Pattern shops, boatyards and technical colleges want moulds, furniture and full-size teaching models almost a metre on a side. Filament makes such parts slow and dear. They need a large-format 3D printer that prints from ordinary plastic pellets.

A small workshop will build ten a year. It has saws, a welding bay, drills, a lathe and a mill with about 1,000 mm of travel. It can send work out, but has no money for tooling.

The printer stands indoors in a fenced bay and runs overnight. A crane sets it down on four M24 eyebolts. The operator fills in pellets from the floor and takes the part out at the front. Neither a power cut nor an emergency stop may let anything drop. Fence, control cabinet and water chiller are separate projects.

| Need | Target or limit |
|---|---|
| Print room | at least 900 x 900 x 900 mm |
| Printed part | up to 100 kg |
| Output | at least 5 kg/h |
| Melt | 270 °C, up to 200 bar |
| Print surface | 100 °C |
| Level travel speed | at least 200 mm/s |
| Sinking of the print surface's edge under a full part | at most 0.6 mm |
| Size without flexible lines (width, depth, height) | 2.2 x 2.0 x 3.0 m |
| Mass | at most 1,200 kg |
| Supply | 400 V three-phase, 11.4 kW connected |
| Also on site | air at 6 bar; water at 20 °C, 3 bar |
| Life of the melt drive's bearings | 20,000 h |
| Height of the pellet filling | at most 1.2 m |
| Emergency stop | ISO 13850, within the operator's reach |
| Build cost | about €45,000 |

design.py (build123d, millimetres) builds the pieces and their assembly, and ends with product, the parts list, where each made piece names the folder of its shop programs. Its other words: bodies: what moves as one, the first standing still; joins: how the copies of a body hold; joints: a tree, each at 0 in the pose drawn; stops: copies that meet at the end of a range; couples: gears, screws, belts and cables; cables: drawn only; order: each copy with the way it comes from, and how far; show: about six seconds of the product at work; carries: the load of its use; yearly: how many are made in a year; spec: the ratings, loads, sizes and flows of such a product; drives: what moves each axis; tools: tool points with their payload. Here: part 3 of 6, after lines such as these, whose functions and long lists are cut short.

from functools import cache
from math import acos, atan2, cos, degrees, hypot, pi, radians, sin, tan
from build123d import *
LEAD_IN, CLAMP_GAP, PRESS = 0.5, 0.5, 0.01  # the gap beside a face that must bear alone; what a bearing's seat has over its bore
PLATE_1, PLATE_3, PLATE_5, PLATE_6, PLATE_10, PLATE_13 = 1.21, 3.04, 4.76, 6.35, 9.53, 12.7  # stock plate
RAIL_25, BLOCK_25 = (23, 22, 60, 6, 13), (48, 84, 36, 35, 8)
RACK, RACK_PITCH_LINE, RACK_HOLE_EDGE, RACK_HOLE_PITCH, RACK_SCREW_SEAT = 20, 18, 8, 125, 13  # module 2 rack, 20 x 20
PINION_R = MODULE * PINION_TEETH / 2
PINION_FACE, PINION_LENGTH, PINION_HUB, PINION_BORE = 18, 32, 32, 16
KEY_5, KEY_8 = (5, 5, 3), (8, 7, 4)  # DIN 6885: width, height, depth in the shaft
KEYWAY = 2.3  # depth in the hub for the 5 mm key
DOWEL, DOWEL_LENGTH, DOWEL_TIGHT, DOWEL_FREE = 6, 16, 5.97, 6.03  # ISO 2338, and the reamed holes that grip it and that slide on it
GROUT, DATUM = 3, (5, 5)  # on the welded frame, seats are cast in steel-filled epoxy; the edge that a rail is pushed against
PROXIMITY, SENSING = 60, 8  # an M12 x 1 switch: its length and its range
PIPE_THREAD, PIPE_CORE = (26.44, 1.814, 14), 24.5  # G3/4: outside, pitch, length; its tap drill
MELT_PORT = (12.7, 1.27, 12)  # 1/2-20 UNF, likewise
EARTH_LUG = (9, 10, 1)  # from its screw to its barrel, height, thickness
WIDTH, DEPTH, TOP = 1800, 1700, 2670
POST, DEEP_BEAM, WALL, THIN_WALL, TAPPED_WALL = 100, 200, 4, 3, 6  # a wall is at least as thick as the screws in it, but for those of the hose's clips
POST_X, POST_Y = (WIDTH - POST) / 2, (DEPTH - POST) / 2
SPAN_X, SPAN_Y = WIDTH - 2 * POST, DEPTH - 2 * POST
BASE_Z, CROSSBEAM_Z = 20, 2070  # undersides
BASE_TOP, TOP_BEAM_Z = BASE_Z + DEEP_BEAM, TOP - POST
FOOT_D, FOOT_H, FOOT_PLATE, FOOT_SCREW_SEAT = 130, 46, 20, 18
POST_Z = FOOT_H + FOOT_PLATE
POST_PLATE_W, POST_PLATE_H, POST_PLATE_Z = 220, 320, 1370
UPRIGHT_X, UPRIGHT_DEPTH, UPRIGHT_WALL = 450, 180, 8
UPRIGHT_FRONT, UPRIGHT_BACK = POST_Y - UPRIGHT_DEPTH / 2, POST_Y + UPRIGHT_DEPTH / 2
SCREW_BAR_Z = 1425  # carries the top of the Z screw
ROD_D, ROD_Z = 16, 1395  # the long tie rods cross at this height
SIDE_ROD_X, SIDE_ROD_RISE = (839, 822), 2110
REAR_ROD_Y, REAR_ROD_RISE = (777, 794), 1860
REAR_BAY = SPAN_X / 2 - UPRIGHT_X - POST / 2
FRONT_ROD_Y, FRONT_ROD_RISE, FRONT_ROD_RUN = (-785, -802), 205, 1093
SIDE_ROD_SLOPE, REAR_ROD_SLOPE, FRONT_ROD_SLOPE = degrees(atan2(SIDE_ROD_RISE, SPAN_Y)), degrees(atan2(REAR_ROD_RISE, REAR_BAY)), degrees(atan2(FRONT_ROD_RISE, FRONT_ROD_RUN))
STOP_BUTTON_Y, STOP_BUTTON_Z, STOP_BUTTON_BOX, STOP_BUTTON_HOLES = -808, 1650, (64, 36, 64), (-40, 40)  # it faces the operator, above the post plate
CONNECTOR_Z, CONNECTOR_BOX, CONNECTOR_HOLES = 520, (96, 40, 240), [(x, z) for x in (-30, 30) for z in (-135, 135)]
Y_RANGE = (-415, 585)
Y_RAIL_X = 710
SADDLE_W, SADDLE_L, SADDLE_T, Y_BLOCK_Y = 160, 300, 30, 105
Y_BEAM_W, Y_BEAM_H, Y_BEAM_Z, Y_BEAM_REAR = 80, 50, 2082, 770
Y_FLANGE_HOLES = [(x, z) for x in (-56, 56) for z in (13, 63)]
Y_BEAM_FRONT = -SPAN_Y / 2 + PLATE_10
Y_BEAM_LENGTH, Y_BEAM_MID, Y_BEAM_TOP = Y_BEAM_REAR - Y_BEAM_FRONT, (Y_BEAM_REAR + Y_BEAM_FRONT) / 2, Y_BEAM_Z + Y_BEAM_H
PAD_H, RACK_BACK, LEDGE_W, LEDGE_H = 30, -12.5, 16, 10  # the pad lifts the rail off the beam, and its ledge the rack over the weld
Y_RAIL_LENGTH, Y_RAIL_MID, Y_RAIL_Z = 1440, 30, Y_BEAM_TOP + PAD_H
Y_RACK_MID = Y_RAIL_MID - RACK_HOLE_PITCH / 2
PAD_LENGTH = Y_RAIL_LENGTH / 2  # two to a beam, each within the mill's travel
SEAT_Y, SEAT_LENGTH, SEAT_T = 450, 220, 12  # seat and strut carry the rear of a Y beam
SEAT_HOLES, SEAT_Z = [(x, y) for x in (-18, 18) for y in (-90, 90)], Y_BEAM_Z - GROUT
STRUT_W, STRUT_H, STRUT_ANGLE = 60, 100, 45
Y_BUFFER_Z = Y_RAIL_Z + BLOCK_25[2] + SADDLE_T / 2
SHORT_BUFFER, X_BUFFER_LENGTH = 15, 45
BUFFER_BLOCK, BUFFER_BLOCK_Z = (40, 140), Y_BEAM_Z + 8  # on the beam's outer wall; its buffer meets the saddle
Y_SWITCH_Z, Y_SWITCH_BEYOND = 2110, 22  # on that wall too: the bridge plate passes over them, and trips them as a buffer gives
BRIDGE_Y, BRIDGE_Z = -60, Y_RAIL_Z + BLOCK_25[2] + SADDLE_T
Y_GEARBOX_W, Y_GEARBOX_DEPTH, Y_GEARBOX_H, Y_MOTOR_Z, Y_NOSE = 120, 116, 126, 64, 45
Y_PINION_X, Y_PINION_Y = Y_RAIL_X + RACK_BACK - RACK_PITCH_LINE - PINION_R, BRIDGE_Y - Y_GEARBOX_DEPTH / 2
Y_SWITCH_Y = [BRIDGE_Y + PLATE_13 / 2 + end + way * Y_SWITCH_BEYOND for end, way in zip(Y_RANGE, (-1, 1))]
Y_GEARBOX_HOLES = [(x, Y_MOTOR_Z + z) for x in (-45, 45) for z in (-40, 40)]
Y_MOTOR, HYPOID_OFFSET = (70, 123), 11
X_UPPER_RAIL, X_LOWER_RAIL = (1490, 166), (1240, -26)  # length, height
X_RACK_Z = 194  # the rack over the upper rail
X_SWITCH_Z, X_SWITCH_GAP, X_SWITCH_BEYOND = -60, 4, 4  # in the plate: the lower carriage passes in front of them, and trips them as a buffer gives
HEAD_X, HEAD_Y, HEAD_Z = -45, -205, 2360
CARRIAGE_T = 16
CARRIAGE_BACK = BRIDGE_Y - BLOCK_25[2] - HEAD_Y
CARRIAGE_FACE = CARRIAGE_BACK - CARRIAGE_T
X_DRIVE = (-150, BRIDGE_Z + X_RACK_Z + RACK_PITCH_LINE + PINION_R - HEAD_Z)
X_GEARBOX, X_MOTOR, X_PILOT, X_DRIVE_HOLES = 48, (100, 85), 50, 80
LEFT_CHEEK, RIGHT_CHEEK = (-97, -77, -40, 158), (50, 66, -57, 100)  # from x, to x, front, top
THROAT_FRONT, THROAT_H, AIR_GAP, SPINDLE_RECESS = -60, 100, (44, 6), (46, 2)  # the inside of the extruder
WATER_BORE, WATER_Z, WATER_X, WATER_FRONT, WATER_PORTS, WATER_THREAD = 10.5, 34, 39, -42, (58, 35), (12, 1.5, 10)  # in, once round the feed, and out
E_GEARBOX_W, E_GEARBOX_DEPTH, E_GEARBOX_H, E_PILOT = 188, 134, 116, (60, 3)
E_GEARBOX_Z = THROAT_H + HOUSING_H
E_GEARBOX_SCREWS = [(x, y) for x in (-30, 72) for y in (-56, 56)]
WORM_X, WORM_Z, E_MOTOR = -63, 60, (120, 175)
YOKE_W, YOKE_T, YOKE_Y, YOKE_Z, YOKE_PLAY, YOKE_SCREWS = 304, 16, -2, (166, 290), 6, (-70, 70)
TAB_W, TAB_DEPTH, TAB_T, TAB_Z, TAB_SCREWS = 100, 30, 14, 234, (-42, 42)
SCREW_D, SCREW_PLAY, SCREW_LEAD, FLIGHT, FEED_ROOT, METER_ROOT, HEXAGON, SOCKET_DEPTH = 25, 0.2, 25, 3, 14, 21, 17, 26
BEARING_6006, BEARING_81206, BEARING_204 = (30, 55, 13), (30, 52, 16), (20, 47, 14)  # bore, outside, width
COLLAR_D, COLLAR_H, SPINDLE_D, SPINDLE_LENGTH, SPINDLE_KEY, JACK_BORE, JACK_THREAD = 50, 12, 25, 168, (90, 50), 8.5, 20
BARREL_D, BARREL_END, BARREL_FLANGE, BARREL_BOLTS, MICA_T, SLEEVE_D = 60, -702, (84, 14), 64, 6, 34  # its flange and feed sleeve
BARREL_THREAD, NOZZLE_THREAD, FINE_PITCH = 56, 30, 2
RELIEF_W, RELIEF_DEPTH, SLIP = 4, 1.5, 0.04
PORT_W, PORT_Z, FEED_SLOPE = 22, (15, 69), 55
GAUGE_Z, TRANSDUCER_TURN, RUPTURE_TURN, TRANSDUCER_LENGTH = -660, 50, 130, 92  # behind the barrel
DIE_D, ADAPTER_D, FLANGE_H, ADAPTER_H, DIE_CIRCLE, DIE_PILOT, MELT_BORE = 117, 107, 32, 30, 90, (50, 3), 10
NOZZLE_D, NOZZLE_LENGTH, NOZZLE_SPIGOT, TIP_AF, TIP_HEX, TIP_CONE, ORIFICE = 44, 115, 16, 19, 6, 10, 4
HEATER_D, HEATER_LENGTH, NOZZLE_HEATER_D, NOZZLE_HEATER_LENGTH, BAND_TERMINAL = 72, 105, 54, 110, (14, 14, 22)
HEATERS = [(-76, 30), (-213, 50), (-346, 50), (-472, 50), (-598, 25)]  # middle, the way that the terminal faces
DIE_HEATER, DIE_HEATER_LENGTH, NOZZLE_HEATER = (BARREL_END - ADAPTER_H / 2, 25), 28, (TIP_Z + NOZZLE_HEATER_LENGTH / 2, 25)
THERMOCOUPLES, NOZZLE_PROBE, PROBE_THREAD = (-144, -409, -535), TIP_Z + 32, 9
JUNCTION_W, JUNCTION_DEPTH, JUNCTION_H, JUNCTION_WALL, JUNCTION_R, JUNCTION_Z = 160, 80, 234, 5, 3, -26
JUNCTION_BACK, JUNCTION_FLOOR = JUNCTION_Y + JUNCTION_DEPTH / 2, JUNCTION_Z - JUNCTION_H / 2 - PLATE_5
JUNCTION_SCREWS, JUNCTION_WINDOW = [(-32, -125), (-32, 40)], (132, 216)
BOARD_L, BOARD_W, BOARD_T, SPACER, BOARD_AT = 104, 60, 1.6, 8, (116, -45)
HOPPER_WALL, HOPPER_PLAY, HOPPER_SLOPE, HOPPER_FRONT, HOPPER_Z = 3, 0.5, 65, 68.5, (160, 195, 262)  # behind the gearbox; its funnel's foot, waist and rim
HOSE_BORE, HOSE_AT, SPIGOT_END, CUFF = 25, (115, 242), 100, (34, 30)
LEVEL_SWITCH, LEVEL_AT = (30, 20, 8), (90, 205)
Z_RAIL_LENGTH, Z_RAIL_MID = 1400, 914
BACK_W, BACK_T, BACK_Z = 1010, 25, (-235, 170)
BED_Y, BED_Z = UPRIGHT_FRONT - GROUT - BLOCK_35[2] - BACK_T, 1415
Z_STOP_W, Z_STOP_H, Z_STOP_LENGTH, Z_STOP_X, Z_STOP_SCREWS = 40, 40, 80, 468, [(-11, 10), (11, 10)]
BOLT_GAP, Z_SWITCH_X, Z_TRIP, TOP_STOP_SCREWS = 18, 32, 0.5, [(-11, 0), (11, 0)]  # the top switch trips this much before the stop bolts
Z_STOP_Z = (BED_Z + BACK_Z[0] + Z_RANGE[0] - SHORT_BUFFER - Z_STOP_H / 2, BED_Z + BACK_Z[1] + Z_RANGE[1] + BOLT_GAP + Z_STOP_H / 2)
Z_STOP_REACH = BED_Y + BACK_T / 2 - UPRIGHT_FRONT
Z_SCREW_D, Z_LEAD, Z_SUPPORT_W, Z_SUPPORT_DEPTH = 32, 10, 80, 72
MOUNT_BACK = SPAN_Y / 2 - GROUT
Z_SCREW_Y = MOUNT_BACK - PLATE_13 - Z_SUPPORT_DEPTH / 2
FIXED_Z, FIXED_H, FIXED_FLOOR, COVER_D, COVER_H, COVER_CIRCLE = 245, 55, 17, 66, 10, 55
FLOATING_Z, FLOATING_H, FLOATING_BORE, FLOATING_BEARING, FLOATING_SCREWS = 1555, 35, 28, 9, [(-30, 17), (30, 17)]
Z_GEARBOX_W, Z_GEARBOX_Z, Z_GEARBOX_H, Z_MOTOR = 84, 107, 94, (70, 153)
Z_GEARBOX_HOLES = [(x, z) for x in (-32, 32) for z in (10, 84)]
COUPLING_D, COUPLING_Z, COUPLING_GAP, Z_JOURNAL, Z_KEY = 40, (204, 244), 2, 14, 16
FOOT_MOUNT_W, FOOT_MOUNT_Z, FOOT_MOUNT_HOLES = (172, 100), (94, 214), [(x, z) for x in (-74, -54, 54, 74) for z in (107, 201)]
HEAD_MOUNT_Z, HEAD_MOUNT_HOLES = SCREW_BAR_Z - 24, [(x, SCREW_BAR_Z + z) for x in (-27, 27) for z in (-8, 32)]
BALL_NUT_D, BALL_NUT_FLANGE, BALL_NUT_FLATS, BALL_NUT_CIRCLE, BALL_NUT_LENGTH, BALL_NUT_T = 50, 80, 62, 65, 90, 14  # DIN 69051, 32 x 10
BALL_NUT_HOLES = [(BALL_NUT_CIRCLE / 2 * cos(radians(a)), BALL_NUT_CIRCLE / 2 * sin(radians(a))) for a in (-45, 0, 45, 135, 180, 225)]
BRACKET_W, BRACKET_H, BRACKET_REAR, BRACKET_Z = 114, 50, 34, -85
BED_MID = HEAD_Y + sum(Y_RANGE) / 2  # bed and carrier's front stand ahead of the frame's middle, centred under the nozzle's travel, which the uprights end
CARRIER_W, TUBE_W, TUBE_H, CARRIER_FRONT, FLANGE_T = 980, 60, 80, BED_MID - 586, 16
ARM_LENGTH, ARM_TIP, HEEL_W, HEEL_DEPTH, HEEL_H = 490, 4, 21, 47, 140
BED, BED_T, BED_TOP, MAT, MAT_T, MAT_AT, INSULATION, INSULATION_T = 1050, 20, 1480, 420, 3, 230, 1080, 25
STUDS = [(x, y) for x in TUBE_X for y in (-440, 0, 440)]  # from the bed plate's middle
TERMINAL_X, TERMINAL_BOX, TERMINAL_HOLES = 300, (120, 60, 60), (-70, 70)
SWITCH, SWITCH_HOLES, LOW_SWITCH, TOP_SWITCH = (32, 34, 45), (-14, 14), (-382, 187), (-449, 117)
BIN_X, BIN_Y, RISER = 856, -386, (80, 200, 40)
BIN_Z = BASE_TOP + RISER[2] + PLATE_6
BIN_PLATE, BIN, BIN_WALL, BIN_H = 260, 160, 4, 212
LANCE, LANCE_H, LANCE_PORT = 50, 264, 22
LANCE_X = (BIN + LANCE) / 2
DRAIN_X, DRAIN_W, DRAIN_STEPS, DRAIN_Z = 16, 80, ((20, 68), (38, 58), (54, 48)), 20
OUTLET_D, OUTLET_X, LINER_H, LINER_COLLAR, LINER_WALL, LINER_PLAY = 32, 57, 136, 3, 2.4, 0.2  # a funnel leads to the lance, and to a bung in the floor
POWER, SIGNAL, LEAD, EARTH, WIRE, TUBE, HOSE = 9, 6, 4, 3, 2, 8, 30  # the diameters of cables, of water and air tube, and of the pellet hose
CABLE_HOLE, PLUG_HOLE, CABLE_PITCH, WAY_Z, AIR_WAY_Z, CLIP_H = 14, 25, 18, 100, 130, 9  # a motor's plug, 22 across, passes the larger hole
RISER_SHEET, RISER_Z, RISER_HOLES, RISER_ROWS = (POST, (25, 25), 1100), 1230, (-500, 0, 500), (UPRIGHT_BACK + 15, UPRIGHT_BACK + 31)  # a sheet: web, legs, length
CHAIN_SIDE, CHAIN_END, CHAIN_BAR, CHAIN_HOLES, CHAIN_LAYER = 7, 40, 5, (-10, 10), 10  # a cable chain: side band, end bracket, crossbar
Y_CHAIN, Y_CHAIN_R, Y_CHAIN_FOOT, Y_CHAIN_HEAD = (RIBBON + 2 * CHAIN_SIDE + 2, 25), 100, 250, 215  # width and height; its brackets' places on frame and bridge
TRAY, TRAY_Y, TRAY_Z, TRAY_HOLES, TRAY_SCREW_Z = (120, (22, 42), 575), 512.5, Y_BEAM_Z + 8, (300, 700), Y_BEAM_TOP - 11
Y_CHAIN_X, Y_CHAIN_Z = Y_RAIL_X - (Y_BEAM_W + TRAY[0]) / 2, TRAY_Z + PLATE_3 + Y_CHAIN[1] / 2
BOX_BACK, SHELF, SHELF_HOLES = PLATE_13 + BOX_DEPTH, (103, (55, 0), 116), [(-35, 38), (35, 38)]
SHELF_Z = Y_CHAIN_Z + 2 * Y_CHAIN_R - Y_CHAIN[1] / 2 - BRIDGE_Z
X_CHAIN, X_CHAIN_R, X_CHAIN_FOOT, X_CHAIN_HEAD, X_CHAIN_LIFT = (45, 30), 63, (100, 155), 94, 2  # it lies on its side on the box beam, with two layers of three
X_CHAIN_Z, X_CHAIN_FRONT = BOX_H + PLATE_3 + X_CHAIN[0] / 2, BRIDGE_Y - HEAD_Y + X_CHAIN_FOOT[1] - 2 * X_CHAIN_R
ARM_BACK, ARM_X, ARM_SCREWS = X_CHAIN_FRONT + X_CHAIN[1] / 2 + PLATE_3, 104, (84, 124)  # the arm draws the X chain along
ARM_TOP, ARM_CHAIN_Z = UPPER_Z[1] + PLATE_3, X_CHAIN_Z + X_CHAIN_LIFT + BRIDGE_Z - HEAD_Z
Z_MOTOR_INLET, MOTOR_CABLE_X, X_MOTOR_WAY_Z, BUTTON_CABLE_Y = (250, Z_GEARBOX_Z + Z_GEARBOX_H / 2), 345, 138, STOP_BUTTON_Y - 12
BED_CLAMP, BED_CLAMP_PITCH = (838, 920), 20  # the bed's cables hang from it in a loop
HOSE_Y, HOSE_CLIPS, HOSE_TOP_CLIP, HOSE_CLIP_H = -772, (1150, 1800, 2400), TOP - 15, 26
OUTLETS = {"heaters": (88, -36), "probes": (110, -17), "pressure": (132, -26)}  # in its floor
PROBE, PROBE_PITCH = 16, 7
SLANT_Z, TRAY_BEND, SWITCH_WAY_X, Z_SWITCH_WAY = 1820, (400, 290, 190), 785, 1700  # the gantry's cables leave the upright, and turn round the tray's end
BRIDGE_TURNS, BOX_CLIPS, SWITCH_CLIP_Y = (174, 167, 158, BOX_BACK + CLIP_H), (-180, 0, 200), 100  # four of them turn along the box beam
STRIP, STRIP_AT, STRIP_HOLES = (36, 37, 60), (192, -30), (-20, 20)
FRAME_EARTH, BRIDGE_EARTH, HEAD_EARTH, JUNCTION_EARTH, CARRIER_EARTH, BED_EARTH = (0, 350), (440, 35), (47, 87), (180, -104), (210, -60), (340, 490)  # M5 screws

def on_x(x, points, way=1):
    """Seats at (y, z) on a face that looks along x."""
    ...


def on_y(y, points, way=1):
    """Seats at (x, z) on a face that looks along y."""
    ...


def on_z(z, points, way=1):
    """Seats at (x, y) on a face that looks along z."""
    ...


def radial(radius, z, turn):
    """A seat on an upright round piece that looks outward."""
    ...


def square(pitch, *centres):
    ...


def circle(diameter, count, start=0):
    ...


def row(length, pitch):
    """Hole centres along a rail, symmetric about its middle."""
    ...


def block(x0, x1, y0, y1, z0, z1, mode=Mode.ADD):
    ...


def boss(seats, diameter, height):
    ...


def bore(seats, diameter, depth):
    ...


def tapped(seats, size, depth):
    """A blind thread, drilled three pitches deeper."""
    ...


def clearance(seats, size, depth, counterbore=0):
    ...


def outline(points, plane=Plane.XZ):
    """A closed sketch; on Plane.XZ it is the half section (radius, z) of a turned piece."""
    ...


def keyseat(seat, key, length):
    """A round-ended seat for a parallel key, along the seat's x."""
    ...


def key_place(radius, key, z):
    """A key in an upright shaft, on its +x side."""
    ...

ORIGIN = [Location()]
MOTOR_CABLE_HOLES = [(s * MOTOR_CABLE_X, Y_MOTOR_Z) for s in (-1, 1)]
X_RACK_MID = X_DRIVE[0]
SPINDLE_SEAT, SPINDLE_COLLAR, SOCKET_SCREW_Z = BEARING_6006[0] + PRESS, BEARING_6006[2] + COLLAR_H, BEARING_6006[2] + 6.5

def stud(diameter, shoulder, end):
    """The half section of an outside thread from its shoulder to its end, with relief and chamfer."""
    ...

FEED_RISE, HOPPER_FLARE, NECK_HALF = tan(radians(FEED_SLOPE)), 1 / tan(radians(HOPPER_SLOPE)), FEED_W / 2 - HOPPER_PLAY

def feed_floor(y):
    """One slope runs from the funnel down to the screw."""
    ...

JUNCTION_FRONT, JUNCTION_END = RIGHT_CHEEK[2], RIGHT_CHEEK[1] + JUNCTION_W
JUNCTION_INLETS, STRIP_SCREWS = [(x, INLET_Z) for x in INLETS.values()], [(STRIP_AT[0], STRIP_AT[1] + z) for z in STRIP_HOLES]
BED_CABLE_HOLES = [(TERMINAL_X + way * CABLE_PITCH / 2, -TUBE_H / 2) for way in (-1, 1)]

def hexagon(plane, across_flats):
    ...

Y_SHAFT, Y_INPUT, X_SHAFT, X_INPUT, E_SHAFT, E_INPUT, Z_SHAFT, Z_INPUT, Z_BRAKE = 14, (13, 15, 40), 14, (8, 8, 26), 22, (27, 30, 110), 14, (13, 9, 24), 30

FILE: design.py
Y_PINION_Z, X_PINION_Z = Y_BEAM_TOP + LEDGE_H + RACK - PINION_FACE - BRIDGE_Z, CARRIAGE_FACE + HEAD_Y - BRIDGE_Y + RACK - PINION_FACE
PINION_KEY = 25


def y_gearbox(side):
    """The motor lies on its inner face; the output runs down through a nose."""
    with BuildPart() as case:
        block(-Y_GEARBOX_W / 2, Y_GEARBOX_W / 2, -Y_GEARBOX_DEPTH / 2, Y_GEARBOX_DEPTH / 2, 0, Y_GEARBOX_H)
        boss(on_z(0, [(0, 0)], -1), Y_NOSE, -Y_PINION_Z - PINION_LENGTH - 2)
        bore(on_z(100, [(0, 0)]), 92, 80)
        bore(on_z(116, [(0, 0)]), 20.08, 200)
        bore(on_x(-side * Y_GEARBOX_W / 2, [(HYPOID_OFFSET, Y_MOTOR_Z)], -side), Y_SHAFT + 0.08, 24)
        bore(on_y(Y_GEARBOX_DEPTH / 2, Y_GEARBOX_HOLES), 8, 17)
    return case.part


def output_shaft(end, top):
    """A gearbox's output with its keyed 16 mm end at z = end."""
    with BuildPart() as shaft:
        boss(on_z(end, [(0, 0)]), PINION_BORE, PINION_LENGTH)
        boss(on_z(end + PINION_LENGTH, [(0, 0)]), 20, top - end - PINION_LENGTH)
        extrude(keyseat(key_place(PINION_BORE / 2, KEY_5, end + PINION_LENGTH / 2), KEY_5, PINION_KEY), KEY_5[1], mode=Mode.SUBTRACT)
    return shaft.part


def make_y_output():
    with BuildPart() as shaft:
        add(output_shaft(Y_PINION_Z, 114))
        boss(on_z(Y_MOTOR_Z - Y_SHAFT / 2 - 14.5, [(0, 0)]), 84, 14)  # crown wheel
    return shaft.part


def make_x_gearbox():
    with BuildPart() as case:
        with BuildSketch():
            RectangleRounded(X_MOTOR[0], X_MOTOR[0], 3)
        extrude(amount=X_GEARBOX)
        boss(on_z(0, [(0, 0)], -1), X_PILOT - 0.04, CARRIAGE_T - 1)
        bore(on_z(X_GEARBOX - 6, [(0, 0)]), 82, X_GEARBOX - 12)
        bore(on_z(X_GEARBOX, [(0, 0)]), X_SHAFT + 0.08, 10)
        bore(on_z(10, [(0, 0)]), 20.08, 30)
        clearance(on_z(X_GEARBOX, square(X_DRIVE_HOLES)), 6, X_GEARBOX)
    return case.part


def make_x_output():
    with BuildPart() as shaft:
        add(output_shaft(X_PINION_Z, 10))
        boss(on_z(8, [(0, 0)]), 70, 12)  # carrier
        boss(on_z(20, circle(44.5, 3)), 36, 18)  # planets
    return shaft.part


def make_e_gearbox():
    top = on_z(E_GEARBOX_H, [(0, 0)])
    with BuildPart() as case:
        block(-E_GEARBOX_W / 2, E_GEARBOX_W / 2, -E_GEARBOX_DEPTH / 2, E_GEARBOX_DEPTH / 2, 0, E_GEARBOX_H)
        boss(on_z(0, [(0, 0)], -1), E_PILOT[0] - 0.05, E_PILOT[1] - 0.5)
        bore(on_z(WORM_Z + 28, [(0, 0)]), 106, 56)
        bore(on_y(50, [(WORM_X, WORM_Z)]), 36, 105)
        bore(on_y(E_GEARBOX_DEPTH / 2, [(WORM_X, WORM_Z)]), E_SHAFT + 0.08, 20)
        bore([seat * Pos(Z=-3) for seat in top], 40.08, E_GEARBOX_H + 5)
        bore(top, 12, 3)  # its shaft is hollow
        clearance(on_z(E_GEARBOX_H, E_GEARBOX_SCREWS), 8, E_GEARBOX_H, counterbore=12)
        bore(on_z(E_GEARBOX_H, [(x, YOKE_Y) for x in YOKE_SCREWS]), 6, 14)
        bore(on_y(-E_GEARBOX_DEPTH / 2, [(x, TAB_Z - E_GEARBOX_Z) for x in TAB_SCREWS], -1), 5, 12)
    return case.part


def make_worm_wheel():
    with BuildPart() as wheel:
        boss(on_z(1, [(0, 0)]), 40, E_GEARBOX_H - 5)
        boss(on_z(WORM_Z - 14, [(0, 0)]), 98, 28)
        boss(on_z(WORM_Z - 27.95, [(0, 0)]), 50, 55.9)  # shoulders for its bearings
        bore(on_z(E_GEARBOX_H, [(0, 0)]), SPINDLE_D + 0.02, E_GEARBOX_H)
        block(0, SPINDLE_D / 2 + 3.3, -KEY_8[0] / 2, KEY_8[0] / 2, 0, E_GEARBOX_H, Mode.SUBTRACT)
    return wheel.part


COUPLING_MID = sum(COUPLING_Z) / 2
COUPLING_HUB, COUPLING_SEAT = 14, 6
COUPLING_SCREWS = [(-13, z) for z in (COUPLING_HUB / 2, COUPLING_Z[1] - COUPLING_Z[0] - COUPLING_HUB / 2)]
Z_JOURNAL_END, Z_STUB_END = COUPLING_MID + COUPLING_GAP / 2, COUPLING_MID - COUPLING_GAP / 2
Z_KEYS = [key_place(Z_JOURNAL / 2, KEY_5, z) for z in (Z_JOURNAL_END + Z_KEY / 2 + 2, Z_STUB_END - Z_KEY / 2 - 2)]


def make_z_gearbox():
    with BuildPart() as case:
        block(-Z_GEARBOX_W / 2, Z_GEARBOX_W / 2, -Z_SUPPORT_DEPTH / 2, Z_SUPPORT_DEPTH / 2, 0, Z_GEARBOX_H)
        bore(on_z(62, [(0, 0)]), 66, 40)
        bore(on_z(Z_GEARBOX_H, [(0, 0)]), Z_SCREW_D + 0.08, Z_GEARBOX_H - 10)
        bore(on_x(Z_GEARBOX_W / 2, [(0, Z_GEARBOX_H / 2)]), Z_SHAFT + 0.08, 12)
        bore(on_y(Z_SUPPORT_DEPTH / 2, Z_GEARBOX_HOLES), 6, 15)
    return case.part


def make_z_output():
    with BuildPart() as shaft:
        boss(on_z(11, [(0, 0)]), Z_SCREW_D, Z_GEARBOX_H - 10)
        boss(on_z(11, [(0, 0)]), Z_JOURNAL, Z_STUB_END - Z_GEARBOX_Z - 11)
        boss(on_z(Z_GEARBOX_H / 2 - Z_SHAFT / 2 - 14.5, [(0, 0)]), 62, 14)  # crown wheel
        for z in (22.05, 57.95):  # shoulders for its bearings
            boss(on_z(z, [(0, 0)]), 40, 4)
        extrude(keyseat(Pos(Z=-Z_GEARBOX_Z) * Z_KEYS[1], KEY_5, Z_KEY), KEY_5[1], mode=Mode.SUBTRACT)
    return shaft.part


def make_z_coupling():
    """Two slit hubs and the bellows between them, which takes up 0.2 of offset."""
    length = COUPLING_Z[1] - COUPLING_Z[0]
    with BuildPart() as coupling:
        boss(ORIGIN, COUPLING_D - 6, length)
        for z in (0, length - COUPLING_HUB):
            boss(on_z(z, [(0, 0)]), COUPLING_D, COUPLING_HUB)
            block(-COUPLING_D, 0, -0.5, 0.5, z, z + COUPLING_HUB, Mode.SUBTRACT)
        bore(on_z(length, [(0, 0)]), Z_JOURNAL, length)
        block(0, Z_JOURNAL / 2 + KEYWAY, -KEY_5[0] / 2, KEY_5[0] / 2, 0, length, Mode.SUBTRACT)
        clearance(on_y(-COUPLING_D / 2, COUPLING_SCREWS, -1), 4, COUPLING_D / 2, counterbore=COUPLING_D / 2 - COUPLING_SEAT)
        bore(on_y(0, COUPLING_SCREWS, -1), 4, COUPLING_D / 2)
    return coupling.part


def make_ball_screw():
    """With its ends machined; z = 0 is the underside of the fixed block."""
    seat, top = FIXED_FLOOR + 2 * BEARING_204[2], FLOATING_Z - FIXED_Z + FLOATING_BEARING
    r, thread, j = Z_SCREW_D / 2, BEARING_204[0] / 2, (BEARING_204[0] + PRESS) / 2
    with BuildPart() as screw:
        revolve(outline([(0, Z_JOURNAL_END - FIXED_Z), (Z_JOURNAL / 2, Z_JOURNAL_END - FIXED_Z), (Z_JOURNAL / 2, 0), (thread, 0), (thread, FIXED_FLOOR), (j, FIXED_FLOOR), (j, seat),
                         (13, seat), (13, seat + 3), (r, seat + 3), (r, top - 4), (13, top - 4), (13, top), (j, top), (j, top + BEARING_204[2] + 1), (0, top + BEARING_204[2] + 1)]), Axis.Z)
        extrude(keyseat(Pos(Z=-FIXED_Z) * Z_KEYS[0], KEY_5, Z_KEY), KEY_5[1], mode=Mode.SUBTRACT)
    return screw.part


def make_ball_nut():
    with BuildPart() as nut:
        boss(on_z(0, [(0, 0)], -1), BALL_NUT_FLANGE, BALL_NUT_T)
        block(-50, 50, -BALL_NUT_FLATS / 2, BALL_NUT_FLATS / 2, -BALL_NUT_T, 0, Mode.INTERSECT)
        boss(ORIGIN, BALL_NUT_D - 0.04, BALL_NUT_LENGTH - BALL_NUT_T)
        bore(on_z(BALL_NUT_LENGTH, [(0, 0)]), Z_SCREW_D + 0.08, 2 * BALL_NUT_LENGTH)
        clearance(on_z(0, BALL_NUT_HOLES), 8, BALL_NUT_T)
    return nut.part


def make_lock_nut():
    with BuildPart() as nut:
        revolve(outline([(10, 0), (14, 0), (14, -1), (16, -1), (16, -14), (10, -14)]), Axis.Z)
        with PolarLocations(16, 4):
            Box(4, 4, 30, mode=Mode.SUBTRACT)
    return nut.part


FLIGHT_TOP, FLIGHT_TURNS = 75, 30


def make_extruder_screw():
    """Feed, compression and metering zones, a third each; z = 0 is the throat's underside."""
    r, end = (SCREW_D - SCREW_PLAY) / 2, FLIGHT_TOP - FLIGHT_TURNS * SCREW_LEAD
    zone = (FLIGHT_TOP - end) / 3
    with BuildPart() as screw:
        revolve(outline([(0, BARREL_END - 6), (METER_ROOT / 2, BARREL_END + 2), (METER_ROOT / 2, end + zone), (FEED_ROOT / 2, end + 2 * zone), (FEED_ROOT / 2, FLIGHT_TOP + FLIGHT + 1),
                         (r, FLIGHT_TOP + FLIGHT + 5), (r, THROAT_H), (0, THROAT_H)]), Axis.Z)
        extrude(hexagon(Plane.XY.offset(THROAT_H), HEXAGON - 0.08), SOCKET_DEPTH - 1)
        section = outline([(FEED_ROOT / 2 - 1, 0), (r, 0), (r, FLIGHT), (FEED_ROOT / 2 - 1, FLIGHT)])
        turn = Solid.sweep(section.face(), Edge.make_helix(SCREW_LEAD, SCREW_LEAD, r), is_frenet=True)
        with Locations(*[Pos(Z=end + k * SCREW_LEAD) * Rot(Z=90) for k in range(FLIGHT_TURNS)]):
            add(turn)
    return screw.part


BARREL_UNDER, FLANGE_UNDER = -MICA_T, -MICA_T - BARREL_FLANGE[1]
GAUGE_PORTS = [radial(BARREL_D / 2, GAUGE_Z, turn) for turn in (TRANSDUCER_TURN, RUPTURE_TURN)]
PROBES = on_y(BARREL_D / 2, [(0, z) for z in THERMOCOUPLES]) + on_y(ADAPTER_D / 2, [(0, DIE_HEATER[0])]) + on_y(NOZZLE_D / 2, [(0, NOZZLE_PROBE)])


def make_barrel():
    """One piece, honed and nitrided, and sold with its screw. Its flange is bolted up to the throat, and its sleeve centres it there."""
    r, sleeve, top, half = BARREL_D / 2, (SLEEVE_D - SLIP) / 2, THROAT_H - SPINDLE_RECESS[1], BARREL_FLANGE[0] / 2
    pilot, foot, end, shoulder = (DIE_PILOT[0] - SLIP) / 2, BARREL_END + CLAMP_GAP, BARREL_END - DIE_PILOT[1], BARREL_END + FLANGE_H + CLAMP_GAP
    with BuildPart() as barrel:
        revolve(outline([(0, end), (pilot, end), (pilot, foot), *stud(BARREL_THREAD, shoulder, foot)[::-1], (r, shoulder), (r, BARREL_UNDER),
                         (sleeve + 2, BARREL_UNDER), (sleeve, BARREL_UNDER + 2), (sleeve, top - LEAD_IN), (sleeve - LEAD_IN, top), (0, top)]), Axis.Z)
        block(-half, half, -half, half, FLANGE_UNDER, BARREL_UNDER)
        clearance(on_z(BARREL_UNDER, square(BARREL_BOLTS)), 10, BARREL_FLANGE[1])
        bore(on_z(top, [(0, 0)]), SCREW_D, top - end)
        extrude(outline([(0, feed_floor(0)), (r, feed_floor(r)), (r, PORT_Z[1]), (0, PORT_Z[1])], Plane.YZ), PORT_W / 2, both=True, mode=Mode.SUBTRACT)
        tapped(PROBES[:len(THERMOCOUPLES)], 6, PROBE_THREAD)
        bore(GAUGE_PORTS, 8, r)
        bore(GAUGE_PORTS, MELT_PORT[0], MELT_PORT[2])  # 1/2-20 UNF
    return barrel.part


def make_barrel_washer():
    half = BARREL_FLANGE[0] / 2
    with BuildPart() as washer:
        block(-half, half, -half, half, -MICA_T, 0)
        bore(ORIGIN, AIR_GAP[0], MICA_T)
        clearance(on_z(0, square(BARREL_BOLTS)), 10, MICA_T)
    return washer.part


def melt_gauge(profile):
    """It seats on its port's floor, with its tip level with the barrel's bore."""
    r, floor, tip = MELT_PORT[0] / 2, -MELT_PORT[2], (SCREW_D - BARREL_D) / 2
    with BuildPart() as gauge:
        revolve(outline([(0, tip), (3.9, tip), (3.9, floor), (r, floor), *profile]), Axis.Z)
    return gauge.part


def make_transducer():
    stem = (DIE_D - BARREL_D) / 2 + 4
    with BuildPart() as gauge:
        add(melt_gauge([(MELT_PORT[0] / 2, 2), (5.2, 2), (5.2, stem + 10), (12.5, stem + 10), (12.5, TRANSDUCER_LENGTH), (0, TRANSDUCER_LENGTH)]))
        extrude(hexagon(Plane.XY.offset(stem), 16), 10)
    return gauge.part


def make_rupture_disc():
    with BuildPart() as plug:
        add(melt_gauge([(MELT_PORT[0] / 2, 10), (2.5, 10), (2.5, -MELT_PORT[2]), (0, -MELT_PORT[2])]))
        extrude(hexagon(Plane.XY.offset(10), 6), -6, mode=Mode.SUBTRACT)
    return plug.part


def band_heater(inside, outside, length, probe=None):
    """Drawn shut by two screws across its slit; its terminal is on +x. probe: the height and angle of a thermocouple's hole."""
    with BuildPart() as band:
        boss(on_z(-length / 2, [(0, 0)]), outside, length)
        bore(on_z(length, [(0, 0)]), inside, 2 * length)
        with Locations(Rot(Z=219)):
            block(0, outside, -1, 1, -length, length, Mode.SUBTRACT)
        boss([Rot(Z=219) * seat for seat in on_y(-8, [(outside / 2 - 2, z) for z in (-length / 4, length / 4)])], 5, 16)
        if probe:
            bore([radial(outside / 2, *probe)], 10, outside / 2)
    return band.part


def heater_terminal(outside):
    with BuildPart() as terminal:
        block(0, outside / 2 + BAND_TERMINAL[0], -BAND_TERMINAL[1] / 2, BAND_TERMINAL[1] / 2, -BAND_TERMINAL[2] / 2, BAND_TERMINAL[2] / 2)
        bore(on_z(20, [(0, 0)]), outside, 40)
    return terminal.part


def make_thermocouple():
    with BuildPart() as probe:
        boss(on_z(-7, [(0, 0)]), 6, 7)
        boss(ORIGIN, 8, 6)
        extrude(hexagon(Plane.XY.offset(6), 10), 5)
        boss(ORIGIN, 5, PROBE)
    return probe.part


PLUG_LENGTH, FITTING_LENGTH = 7, 24


def make_water_plug():
    with BuildPart() as plug:
        boss(on_z(0, [(0, 0)], -1), WATER_THREAD[0], PLUG_LENGTH)
        extrude(hexagon(Plane.XY, 6), -4, mode=Mode.SUBTRACT)
    return plug.part


def make_water_fitting():
    """It is screwed in by a hexagon in its bore."""
    with BuildPart() as fitting:
        boss(on_z(0, [(0, 0)], -1), WATER_THREAD[0], PLUG_LENGTH)
        boss(ORIGIN, 15, FITTING_LENGTH)
        bore(on_z(FITTING_LENGTH, [(0, 0)]), TUBE, 16)
        extrude(hexagon(Plane.XY, 6), FITTING_LENGTH, both=True, mode=Mode.SUBTRACT)
    return fitting.part


def make_grease_nipple():
    with BuildPart() as nipple:
        revolve(outline([(0, -6), (4, -6), (4, 0), (2.5, 3), (2.5, 6), (3.25, 8), (2, 10), (0, 10)]), Axis.Z)
        extrude(hexagon(Plane.XY, 9), 3)
    return nipple.part


def make_spacer():
    with BuildPart() as spacer:
        extrude(hexagon(Plane.XY, 5.5), SPACER)
        boss(on_z(0, [(0, 0)], -1), 3, 6)
        bore(on_z(SPACER, [(0, 0)]), 3, 6)
    return spacer.part


X_SWITCH_REACH, Z_SWITCH_REACH = BLOCK_25[2] - X_SWITCH_GAP, BOLT_GAP - SENSING + Z_TRIP


def make_proximity_switch():
    """Its sensing face is z = 0."""
    with BuildPart() as switch:
        boss(on_z(0, [(0, 0)], -1), 12, PROXIMITY)
    return switch.part


def make_limit_switch(head=0):
    width, depth, height = SWITCH
    with BuildPart() as switch:
        block(-width / 2, width / 2, -depth, 0, -height / 2, height / 2 + head)
        clearance(on_y(-depth, [(0, z) for z in SWITCH_HOLES], -1), 4, depth, counterbore=18)
        bore(on_y(0, [(0, 0)]), 18, 2)  # room for a grommet behind it
    return switch.part


def make_heater_mat():
    with BuildPart() as mat:
        block(-MAT / 2, MAT / 2, -MAT / 2, MAT / 2, -MAT_T, 0)
    return mat.part


def make_terminal_box():
    width, depth, height = TERMINAL_BOX
    with BuildPart() as box:
        block(-width / 2, width / 2, -depth, 0, -height / 2, height / 2)
        block(TERMINAL_HOLES[0] - 8, TERMINAL_HOLES[1] + 8, -4, 0, -10, 10)
        clearance(on_y(-4, [(x, 0) for x in TERMINAL_HOLES], -1), 5, 4)
    return box.part


def make_terminal_strip():
    width, depth, height = STRIP
    with BuildPart() as strip:
        block(-width / 2, width / 2, -depth, 0, -height / 2, height / 2)
        bore(on_y(0, [(0, z) for z in STRIP_HOLES]), 4, 8)
    return strip.part


def grommet(hole, bore_d=10):
    r, flange = hole / 2 + 0.2, hole / 2 + 1.5
    with BuildPart() as part:
        revolve(outline([(bore_d / 2, -UPRIGHT_WALL), (r, -UPRIGHT_WALL), (r, 0), (flange, 0), (flange, 1.5), (bore_d / 2, 1.5)]), Axis.Z)
    return part.part


def make_cable_clip():
    """The cable runs along its x."""
    with BuildPart() as clip:
        block(-12, 12, -12, 12, 0, 2)
        block(-5, 5, -6.5, 6.5, 0, CLIP_H + 6.5)
        bore(on_x(5, [(0, CLIP_H)]), POWER + 0.4, 10)
    return clip.part


def make_cable_clamp():
    """Two cables run along its x."""
    with BuildPart() as clamp:
        block(-10, 10, -BED_CLAMP_PITCH, BED_CLAMP_PITCH, 0, 2 * CLIP_H)
        bore(on_x(10, [(s * BED_CLAMP_PITCH / 2, CLIP_H) for s in (-1, 1)]), POWER + 0.4, 20)
        clearance(on_z(2 * CLIP_H, [(0, 0)]), 5, 2 * CLIP_H)
    return clamp.part


def make_hose_clip():
    """The hose runs along its x, and snaps in over the screw."""
    with BuildPart() as clip:
        block(-8, 8, -HOSE / 2 - 3, HOSE / 2 + 3, 0, HOSE_CLIP_H + 9)
        bore(on_x(8, [(0, HOSE_CLIP_H)]), HOSE + 0.4, 16)
        clearance(on_z(HOSE_CLIP_H, [(0, 0)]), 5, HOSE_CLIP_H, counterbore=HOSE_CLIP_H - 4)
    return clip.part


TAIL_HEXAGON = 10


def make_hose_tail():
    with BuildPart() as tail:
        boss(on_z(0, [(0, 0)], -1), PIPE_THREAD[0], PIPE_THREAD[2] - 2)
        extrude(hexagon(Plane.XY, 30), TAIL_HEXAGON)
        boss(ORIGIN, HOSE_BORE, TAIL_HEXAGON + CUFF[1])
        bore(on_z(TAIL_HEXAGON + CUFF[1], [(0, 0)]), HOSE_BORE - 4, 2 * CUFF[1])
    return tail.part


def make_hose_cuff():
    """The hose's end with its worm-drive clamp; the hose leaves at z = 0."""
    with BuildPart() as cuff:
        boss(on_z(0, [(0, 0)], -1), HOSE, CUFF[1])
        boss(on_z(-CUFF[1] / 2 - 4.5, [(0, 0)]), CUFF[0], 9)
        boss(on_y(-10, [(-CUFF[0] / 2 - 2, -CUFF[1] / 2)]), 9, 20)
        bore(ORIGIN, HOSE_BORE, CUFF[1])
    return cuff.part


def chain_end(width, height):
    """A cable chain's end bracket: the chain runs along its x, and it is screwed on by its base or by its side."""
    with BuildPart() as bracket:
        block(-CHAIN_END / 2, CHAIN_END / 2, -width / 2, width / 2, 0, height)
        block(-CHAIN_END, CHAIN_END, CHAIN_SIDE - width / 2, width / 2 - CHAIN_SIDE, CHAIN_BAR, height - CHAIN_BAR, Mode.SUBTRACT)
        for seats, depth in chain_threads(width, height):
            bore(seats, 4, depth)
    return bracket.part


def chain_threads(width, height):
    return [(on_z(0, [(x, 0) for x in CHAIN_HOLES], -1), CHAIN_BAR), (on_y(-width / 2, [(x, height / 2) for x in CHAIN_HOLES], -1), CHAIN_SIDE)]


def make_earth_lug():
    reach, height, thickness = EARTH_LUG
    with BuildPart() as lug:
        boss(ORIGIN, 10, thickness)
        block(0, reach, -2, 2, 0, thickness)
        boss(on_z(0, [(reach, 0)]), 4, height)
        bore(on_z(thickness, [(0, 0)]), 5.3, thickness)
    return lug.part


def make_level_switch():
    with BuildPart() as switch:
        Box(*LEVEL_SWITCH, align=(Align.CENTER, Align.CENTER, Align.MAX))
    return switch.part


def make_air_jet():
    with BuildPart() as jet:
        extrude(hexagon(Plane.XY, 13), -20)
        boss(ORIGIN, 6, PLATE_6)
        boss(ORIGIN, 4, PLATE_6 + DRAIN_Z)
        bore(on_z(PLATE_6 + DRAIN_Z, [(0, 0)]), 2, 60)
        bore(on_z(-20, [(0, 0)], -1), 8, 15)
    return jet.part


def make_bung():
    with BuildPart() as bung:
        boss(ORIGIN, OUTLET_D + 0.4, PLATE_6)
        boss(on_z(0, [(0, 0)], -1), OUTLET_D + 8, 4)
        boss(on_z(0, [(0, 0)], -1), 12, 20)
    return bung.part


def make_dowel():
    with BuildPart() as dowel:
        boss(ORIGIN, DOWEL, DOWEL_LENGTH)
        chamfer(dowel.edges().filter_by(GeomType.CIRCLE), LEAD_IN)
    return dowel.part


def make_stop_button():
    """Its box hangs on the post's outer side, and its mushroom looks to the front."""
    width, depth, height = STOP_BUTTON_BOX
    with BuildPart() as button:
        block(0, width, -depth / 2, depth / 2, -height / 2, height / 2)
        block(0, 4, -8, 8, STOP_BUTTON_HOLES[0] - 8, STOP_BUTTON_HOLES[1] + 8)
        boss(on_y(-depth / 2, [(width / 2, 0)], -1), 22, 12)
        boss(on_y(-depth / 2 - 12, [(width / 2, 0)], -1), 40, 10)
        clearance(on_x(4, [(0, z) for z in STOP_BUTTON_HOLES]), 4, 4)
    return button.part


def make_connector():
    """The cables enter through split plates in its top and bottom, and each has its own plug inside."""
    width, depth, height = CONNECTOR_BOX
    with BuildPart() as housing:
        block(-width / 2, width / 2, 0, 4, -height / 2 - 25, height / 2 + 25)
        block(-width / 2, width / 2, 0, depth, -height / 2, height / 2)
        for z in (-58, 58):  # one insert for power and one for signals, water and air, each with a key
            block(-36, 36, depth - 14, depth, z - 50, z + 50, Mode.SUBTRACT)
            block(-3, 3, depth - 14, depth, z + 44, z + 50)
        clearance(on_y(4, CONNECTOR_HOLES), 5, 4)
    return housing.part


# ================================================================ where everything stands
SIDES = (-1, 1)
CORNERS = [(-POST_X, -POST_Y), (POST_X, -POST_Y), (POST_X, POST_Y), (-POST_X, POST_Y)]
BRIDGE, HEAD, CARRIER, PELLET_BIN = Pos(0, BRIDGE_Y, BRIDGE_Z), Pos(HEAD_X, HEAD_Y, HEAD_Z), Pos(0, BED_Y, BED_Z), Pos(BIN_X, BIN_Y, BIN_Z)


def frame_at(origin, x_dir, z_dir):
    return Location(Plane(origin, x_dir, z_dir))


def within(parents, places):
    return [parent * place for parent in (parents if isinstance(parents, list) else [parents]) for place in places]


def leaning(start, toward, slope):
    """A rod from start that rises by slope along a level direction."""
    return frame_at(start, toward, Vector(toward).cross(Vector(0, 0, 1))) * Rot(Z=slope)


def meshing(rack, centre):
    """The pinion that stands at centre, turned to mesh with the rack."""
    along = (rack.inverse() * Pos(centre)).position.X
    return rack * Pos(along, RACK_PITCH_LINE + PINION_R, RACK - PINION_FACE) * Rot(Z=-90 - degrees(along / PINION_R))


def rail_seats(rail, length):
    return on_z(rail[4], [(x, 0) for x in row(length, rail[2])])


def z_axis(z):
    return Pos(0, Z_SCREW_Y, z)


POSTS = [Pos(x, y, POST_Z) * Rot(Z=90 * k) for k, (x, y) in enumerate(CORNERS)]
Y_RAILS = [frame_at((s * Y_RAIL_X, Y_RAIL_MID, Y_RAIL_Z), (0, 1, 0), (0, 0, 1)) for s in SIDES]
X_RAILS = [BRIDGE * frame_at((0, 0, z), (1, 0, 0), (0, -1, 0)) for _, z in (X_UPPER_RAIL, X_LOWER_RAIL)]

Z_RAILS = [frame_at((s * UPRIGHT_X, UPRIGHT_FRONT - GROUT, Z_RAIL_MID), (0, 0, 1), (0, -1, 0)) for s in SIDES]
Y_RACKS = [frame_at((s * (Y_RAIL_X + RACK_BACK), Y_RACK_MID, Y_BEAM_TOP + LEDGE_H), (0, s, 0), (0, 0, 1)) for s in SIDES]
X_RACK = BRIDGE * frame_at((X_RACK_MID, 0, X_RACK_Z), (1, 0, 0), (0, -1, 0))
SADDLES = [Pos(s * Y_RAIL_X, 0, BRIDGE_Z) * Rot(Z=90 - 90 * s) for s in SIDES]
Y_GEARBOXES = [Pos(s * Y_PINION_X, Y_PINION_Y, BRIDGE_Z) for s in SIDES]
Y_MOTORS = [box * frame_at((-s * Y_GEARBOX_W / 2, HYPOID_OFFSET, Y_MOTOR_Z), (0, 0, 1), (-s, 0, 0)) for s, box in zip(SIDES, Y_GEARBOXES)]
X_GEARBOX_AT = HEAD * frame_at((X_DRIVE[0], CARRIAGE_FACE, X_DRIVE[1]), (1, 0, 0), (0, -1, 0))
X_MOTOR_AT = X_GEARBOX_AT * Pos(Z=X_GEARBOX)
PINIONS = [meshing(rack, box.position) for rack, box in zip([*Y_RACKS, X_RACK], [*Y_GEARBOXES, X_GEARBOX_AT])]
E_GEARBOX_AT = HEAD * Pos(Z=E_GEARBOX_Z)
E_MOTOR_AT = E_GEARBOX_AT * on_y(E_GEARBOX_DEPTH / 2, [(WORM_X, WORM_Z)])[0]
Z_MOTOR_AT = z_axis(Z_GEARBOX_Z) * on_x(Z_GEARBOX_W / 2, [(0, Z_GEARBOX_H / 2)])[0]
SPINDLE, THRUST = HEAD * Pos(Z=THROAT_H), HEAD * Pos(Z=THROAT_H + SPINDLE_COLLAR)
*BANDS, DIE_BAND, NOZZLE_BAND = [HEAD * Pos(Z=z) * Rot(Z=turn) for z, turn in (*HEATERS, DIE_HEATER, NOZZLE_HEATER)]
Z_BEARINGS = [z_axis(FIXED_Z + FIXED_FLOOR + k * BEARING_204[2]) for k in (0, 1)]
Y_FRONT, Y_REAR = Y_RANGE[0] - SADDLE_L / 2 - SHORT_BUFFER, Y_RAIL_MID + Y_RAIL_LENGTH / 2  # where the buffers stand
Y_BEAM_OUTSIDE = Y_RAIL_X + Y_BEAM_W / 2
BUFFER_BLOCKS = [Pos(s * (Y_BEAM_OUTSIDE + BUFFER_BLOCK[0] / 2), Y_FRONT, BUFFER_BLOCK_Z) for s in SIDES]
Y_SWITCHES = [Pos(Y_BEAM_OUTSIDE, y, Y_SWITCH_Z) * Rot(Z=90) for y in Y_SWITCH_Y]
Z_STOPS = [Pos(s * Z_STOP_X, UPRIGHT_FRONT, Z_STOP_Z[0]) for s in SIDES]
Z_TOP_STOPS = [Pos(s * Z_STOP_X, UPRIGHT_FRONT, Z_STOP_Z[1]) * Rot(Y=90 + 90 * s) for s in SIDES]
TOP_STOP_UNDER, STOP_BOLTS, Z_SWITCH_AT = Z_STOP_Z[1] - Z_STOP_H / 2, [(s * Z_STOP_X, BED_Y + BACK_T / 2) for s in SIDES], (Z_STOP_X - Z_SWITCH_X, BED_Y + BACK_T / 2)
FOOT_MOUNT, HEAD_MOUNT = (frame_at((0, MOUNT_BACK - PLATE_13, z), (-1, 0, 0), (0, 1, 0)) for z in (Z_GEARBOX_Z, HEAD_MOUNT_Z))
FOOT_GROUT, HEAD_GROUT = (frame_at((0, MOUNT_BACK, (holes[0][1] + holes[1][1]) / 2), (1, 0, 0), (0, -1, 0)) for holes in (FOOT_MOUNT_HOLES, HEAD_MOUNT_HOLES))
LIMIT_SWITCHES = [Pos(LOW_SWITCH[0], SPAN_Y / 2, LOW_SWITCH[1]), CARRIER * Pos(TOP_SWITCH[0], 0, TOP_SWITCH[1])]
NUT_BRACKET = z_axis(BED_Z + BRACKET_Z)
TABLE = Pos(Y=BED_MID)
BED_POSTS, SLIDING_STUDS = [TABLE * Pos(x, y, BED_TOP - BED_T) for x, y in STUDS], [stud for stud in STUDS if any(stud)]
ARM_INSIDE = BACK_W / 2 - HEEL_W - PLATE_10
DRAIN = PELLET_BIN * Pos(DRAIN_X, -BIN / 2, 0)
DRAIN_FRONT = DRAIN * Pos(0, -DRAIN_STEPS[-1][0], DRAIN_Z)
AIR_JET, HOSE_TAIL = PELLET_BIN * Pos(LANCE_X, 0, -PLATE_6), PELLET_BIN * Pos(LANCE_X, 0, LANCE_H)
LANCE_CUFF = HOSE_TAIL * Pos(Z=TAIL_HEXAGON + CUFF[1])
STOP_BUTTON, CONNECTOR = Pos(WIDTH / 2, STOP_BUTTON_Y, STOP_BUTTON_Z), Pos(UPRIGHT_X, UPRIGHT_BACK, CONNECTOR_Z)
TERMINAL = CARRIER * Pos(TERMINAL_X, -FLANGE_T, -TUBE_H / 2)
JUNCTION_INSIDE = JUNCTION_BACK - JUNCTION_WALL
BOARD_PLACE = frame_at((BOARD_AT[0], JUNCTION_INSIDE - SPACER, BOARD_AT[1]), (0, 0, 1), (0, -1, 0))
LEVEL_PLACE = Pos(NECK_HALF + (LEVEL_AT[1] - HOPPER_Z[0]) * HOPPER_FLARE, *LEVEL_AT) * Rot(Y=-HOPPER_SLOPE) * Rot(Z=90)
SHELF_PLACE = BRIDGE * frame_at((Y_CHAIN_X, BOX_BACK, SHELF_Z), (0, 1, 0), (0, 0, -1))
Y_CHAIN_ENDS = [Pos(Y_CHAIN_X, Y_CHAIN_FOOT, TRAY_Z + PLATE_3) * Rot(Z=90), BRIDGE * Pos(Y_CHAIN_X, Y_CHAIN_HEAD, SHELF_Z) * Rot(Z=90)]
X_CHAIN_ENDS = [BRIDGE * Pos(X_CHAIN_FOOT[0], X_CHAIN_FOOT[1] + X_CHAIN[1] / 2, X_CHAIN_Z) * Rot(X=90), HEAD * Pos(X_CHAIN_HEAD, ARM_BACK - PLATE_3, ARM_CHAIN_Z) * Rot(X=90)]
CHAIN_SEATS = on_z(-PLATE_3, [(x, 0) for x in CHAIN_HOLES], -1)
SWITCH_SEATS = on_y(18 - SWITCH[1], [(0, z) for z in SWITCH_HOLES], -1)
CLAMP_PLACE = frame_at((UPRIGHT_X - POST / 2, *BED_CLAMP), (0, 0, 1), (-1, 0, 0))
HOSE_CLIP_PLACES = [frame_at((WIDTH / 2, HOSE_Y, z), (0, 0, 1), (1, 0, 0)) for z in HOSE_CLIPS] + [frame_at((SPAN_X / 2, 0, HOSE_TOP_CLIP), (0, 0, 1), (-1, 0, 0))]
FLOATING = {  # the seats of wide washers, and the lengths of their screws
    "Y flange": (on_y(Y_BEAM_FRONT, [(s * Y_RAIL_X + x, Y_BEAM_Z + z) for s in SIDES for x, z in Y_FLANGE_HOLES]), 20),
    "Seat": (on_z(SEAT_Z - SEAT_T, [(s * Y_RAIL_X + x, SEAT_Y + y) for s in SIDES for x, y in SEAT_HOLES], -1), 25),
    "Mount": (on_y(MOUNT_BACK - PLATE_13, FOOT_MOUNT_HOLES + HEAD_MOUNT_HOLES, -1), 25),
}
EARTH_LUGS = {  # the junction box and the bed plate have the second ones
    "frame": [frame_at((UPRIGHT_X + FRAME_EARTH[0], UPRIGHT_BACK, FRAME_EARTH[1]), (0, 0, 1), (0, 1, 0))],
    "bridge": [BRIDGE * frame_at((BRIDGE_EARTH[0], 0, BRIDGE_EARTH[1]), (1, 0, 0), (0, -1, 0))],
    "head": [HEAD * frame_at((RIGHT_CHEEK[1], *HEAD_EARTH), (0, -1, 0), (1, 0, 0)), HEAD * frame_at((JUNCTION_EARTH[0], JUNCTION_INSIDE, JUNCTION_EARTH[1]), (0, 0, 1), (0, -1, 0))],
    "bed": [CARRIER * frame_at((CARRIER_EARTH[0], -FLANGE_T, CARRIER_EARTH[1]), (1, 0, 0), (0, -1, 0)), TABLE * frame_at((*BED_EARTH, BED_TOP - BED_T), (1, 0, 0), (0, 0, -1))],
}
CLIPS = {  # by piece, and by the copy that they stick to
    "Frame clip": {
        "Rear base beam-1": [frame_at((x, DEPTH / 2, z), (1, 0, 0), (0, 1, 0)) for z, along in ((WAY_Z, (-250, 0, 300, 620, 780)), (AIR_WAY_Z, (640, 760))) for x in along],
        "Side base beam-2": [frame_at((WIDTH / 2, y, z), (0, 1, 0), (1, 0, 0)) for z, along in ((WAY_Z, (-700, -230, 230, 700)), (AIR_WAY_Z, (-200, 230, 700))) for y in along],
        "Button post-1": [frame_at((WIDTH / 2, BUTTON_CABLE_Y, z), (0, 0, 1), (1, 0, 0)) for z in (300, 780, 1260)],
        "Y beam-2": [frame_at((Y_BEAM_OUTSIDE, y, Y_SWITCH_Z), (0, 1, 0), (1, 0, 0)) for y in (-300, 0, 300, 600)],
        "Right upright-1": [frame_at((UPRIGHT_X - POST / 2, POST_Y, Z_SWITCH_WAY), (0, 1, 0), (-1, 0, 0))],
    },
    "Bridge clip": {"Box beam-1": [BRIDGE * frame_at((x, BOX_BACK, SHELF_Z + Y_CHAIN[1] / 2), (1, 0, 0), (0, 1, 0)) for x in BOX_CLIPS]
                    + [BRIDGE * frame_at((2 * x, SWITCH_CLIP_Y, 0), (1, 0, 0), (0, 0, -1)) for x in BOX_CLIPS]},
    "Head clip": {"Upper carriage-1": [HEAD * frame_at((x, CARRIAGE_BACK, X_MOTOR_WAY_Z), (1, 0, 0), (0, 1, 0)) for x in (-70, 150)]},
}
GROMMETS = {  # likewise, by the copy that they sit in
    "Frame grommet": {"Rear base beam-1": on_y(SPAN_Y / 2, [LOW_SWITCH], -1) + on_y(DEPTH / 2, [LOW_SWITCH])},
    "Frame split grommet": {"Rear base beam-1": on_y(SPAN_Y / 2, [Z_MOTOR_INLET], -1) + on_y(DEPTH / 2, [Z_MOTOR_INLET])},
    "Bridge split grommet": {"Box beam-1": within(BRIDGE, on_y(BOX_BACK, MOTOR_CABLE_HOLES)), "Bridge plate-1": within(BRIDGE, on_y(0, MOTOR_CABLE_HOLES, -1))},
    "Head grommet": {"Junction box-1": within(HEAD, on_y(JUNCTION_BACK, JUNCTION_INLETS)), "Junction floor-1": within(HEAD, on_z(JUNCTION_FLOOR, OUTLETS.values(), -1))},
    "Blanking plug": {"Junction box-1": within(HEAD, on_x(JUNCTION_END, JUNCTION_SCREWS))},
    "Bed grommet": {"Back plate-1": within(CARRIER, on_y(BACK_T, BED_CABLE_HOLES))},
}


def hosted(*names):
    return {name: [seat for seats in (CLIPS | GROMMETS)[name].values() for seat in seats] for name in names}


PLACES = {  # by body: each piece's copies
    "frame": {
        "Post": POSTS[:1] + POSTS[2:],
        "Button post": POSTS[1:2],
        "Foot plate": [Pos(x, y, FOOT_H) for x, y in CORNERS],
        "Foot": [Pos(x, y, 0) * Rot(Z=90 * k) for k, (x, y) in enumerate(CORNERS)],
        "Post cap": [Pos(x, y, TOP - PLATE_6) for x, y in CORNERS],
        "Lifting boss": [Pos(x, y, TOP) for x, y in CORNERS],
        "Post plate": [frame_at((x, y / POST_Y * DEPTH / 2, POST_PLATE_Z), (1, 0, 0), (0, y, 0)) for x, y in CORNERS],
        "Front base beam": [Pos(0, -POST_Y, BASE_Z + DEEP_BEAM / 2)],
        "Rear base beam": [Pos(0, POST_Y, BASE_Z + DEEP_BEAM / 2)],
        "Side base beam": [Pos(s * POST_X, 0, BASE_Z + DEEP_BEAM / 2) * Rot(Z=90) for s in SIDES],
        "Crossbeam": [Pos(0, -POST_Y, CROSSBEAM_Z + DEEP_BEAM / 2)],
        "Long top beam": [Pos(0, s * POST_Y, TOP - POST / 2) for s in SIDES],
        "Side top beam": [Pos(s * POST_X, 0, TOP - POST / 2) * Rot(Z=-90 * s) for s in SIDES],
        "Left upright": [Pos(-UPRIGHT_X, POST_Y, BASE_TOP)],
        "Right upright": [Pos(UPRIGHT_X, POST_Y, BASE_TOP)],
        "Screw bar": [Pos(0, POST_Y, SCREW_BAR_Z)],
        "Foot lap": [Pos(s * UPRIGHT_X, POST_Y + t * POST / 2, BASE_TOP) * Rot(Z=90 + 90 * t) for s in SIDES for t in SIDES],
        "Head lap": [Pos(s * UPRIGHT_X, POST_Y + t * POST / 2, TOP_BEAM_Z) * Rot(Z=90 + 90 * t) for s in SIDES for t in SIDES],
        "Side rod": [leaning((s * x, -t * SPAN_Y / 2, ROD_Z - SIDE_ROD_RISE / 2), (0, t, 0), SIDE_ROD_SLOPE) for s in SIDES for x, t in zip(SIDE_ROD_X, (1, -1))],
        "Rear rod": [leaning((s * (SPAN_X / 2 - REAR_BAY * (1 + t) / 2), y, ROD_Z - REAR_ROD_RISE / 2), (s * t, 0, 0), REAR_ROD_SLOPE) for s in SIDES for y, t in zip(REAR_ROD_Y, SIDES)],
        "Front rod": [leaning((s * SPAN_X / 2, y, CROSSBEAM_Z + DEEP_BEAM + FRONT_ROD_RISE), (-s, 0, 0), -FRONT_ROD_SLOPE) for s, y in zip(SIDES, FRONT_ROD_Y)],
        "Strut": [Pos(s * UPRIGHT_X, UPRIGHT_FRONT, SEAT_Z - SEAT_T - STRUT_H / 2) * Rot(Z=s * STRUT_ANGLE - 90) * Rot(X=90 - 90 * s) for s in SIDES],
        "Beam seat": [Pos(s * Y_RAIL_X, SEAT_Y, SEAT_Z) for s in SIDES],
        "Seat grout": [Pos(s * Y_RAIL_X, SEAT_Y, Y_BEAM_Z) for s in SIDES],
        "Y beam": [Pos(s * Y_RAIL_X, Y_BEAM_MID, Y_BEAM_Z + Y_BEAM_H / 2) * Rot(Z=90 - 90 * s) for s in SIDES],
        "Y flange": [frame_at((s * Y_RAIL_X, Y_BEAM_FRONT, Y_BEAM_Z), (1, 0, 0), (0, -1, 0)) for s in SIDES],
        "Rail pad": [Pos(s * Y_RAIL_X, Y_RAIL_MID + t * PAD_LENGTH / 2, Y_BEAM_TOP) * Rot(Z=90 - 90 * s) for s in SIDES for t in SIDES],
        "Y rail": Y_RAILS,
        "Y rack": Y_RACKS,
        "Y stop": [frame_at((s * Y_RAIL_X, Y_REAR + PLATE_10, Y_BEAM_TOP), (1, 0, 0), (0, -1, 0)) for s in SIDES],
        "Buffer block": BUFFER_BLOCKS,
        "Y buffer": within(BUFFER_BLOCKS, on_y(0, [(0, Y_BUFFER_Z - BUFFER_BLOCK_Z)])) + on_y(Y_REAR, [(s * Y_RAIL_X, Y_BUFFER_Z) for s in SIDES], -1),
        "Y switch": Y_SWITCHES,
        "Cable riser": [frame_at((UPRIGHT_X - POST / 2, UPRIGHT_BACK, RISER_Z), (1, 0, 0), (0, 1, 0))],
        "Cable tray": [Pos(Y_CHAIN_X - TRAY[0] / 2, TRAY_Y, TRAY_Z)],
        "Y chain foot": Y_CHAIN_ENDS[:1],
        "Rail grout": Z_RAILS,
        "Z rail": Z_RAILS,
        "Z stop": Z_STOPS,
        "Z buffer": within(Z_STOPS, on_z(Z_STOP_H / 2, [(0, Z_STOP_REACH)])),
        "Z top stop": Z_TOP_STOPS,
        "Z switch": on_z(TOP_STOP_UNDER - Z_SWITCH_REACH, [Z_SWITCH_AT], -1),
        "Foot grout": [FOOT_GROUT],
        "Head grout": [HEAD_GROUT],
        **{f"{name} washer": seats for name, (seats, _) in FLOATING.items()},
        "Foot mount": [FOOT_MOUNT],
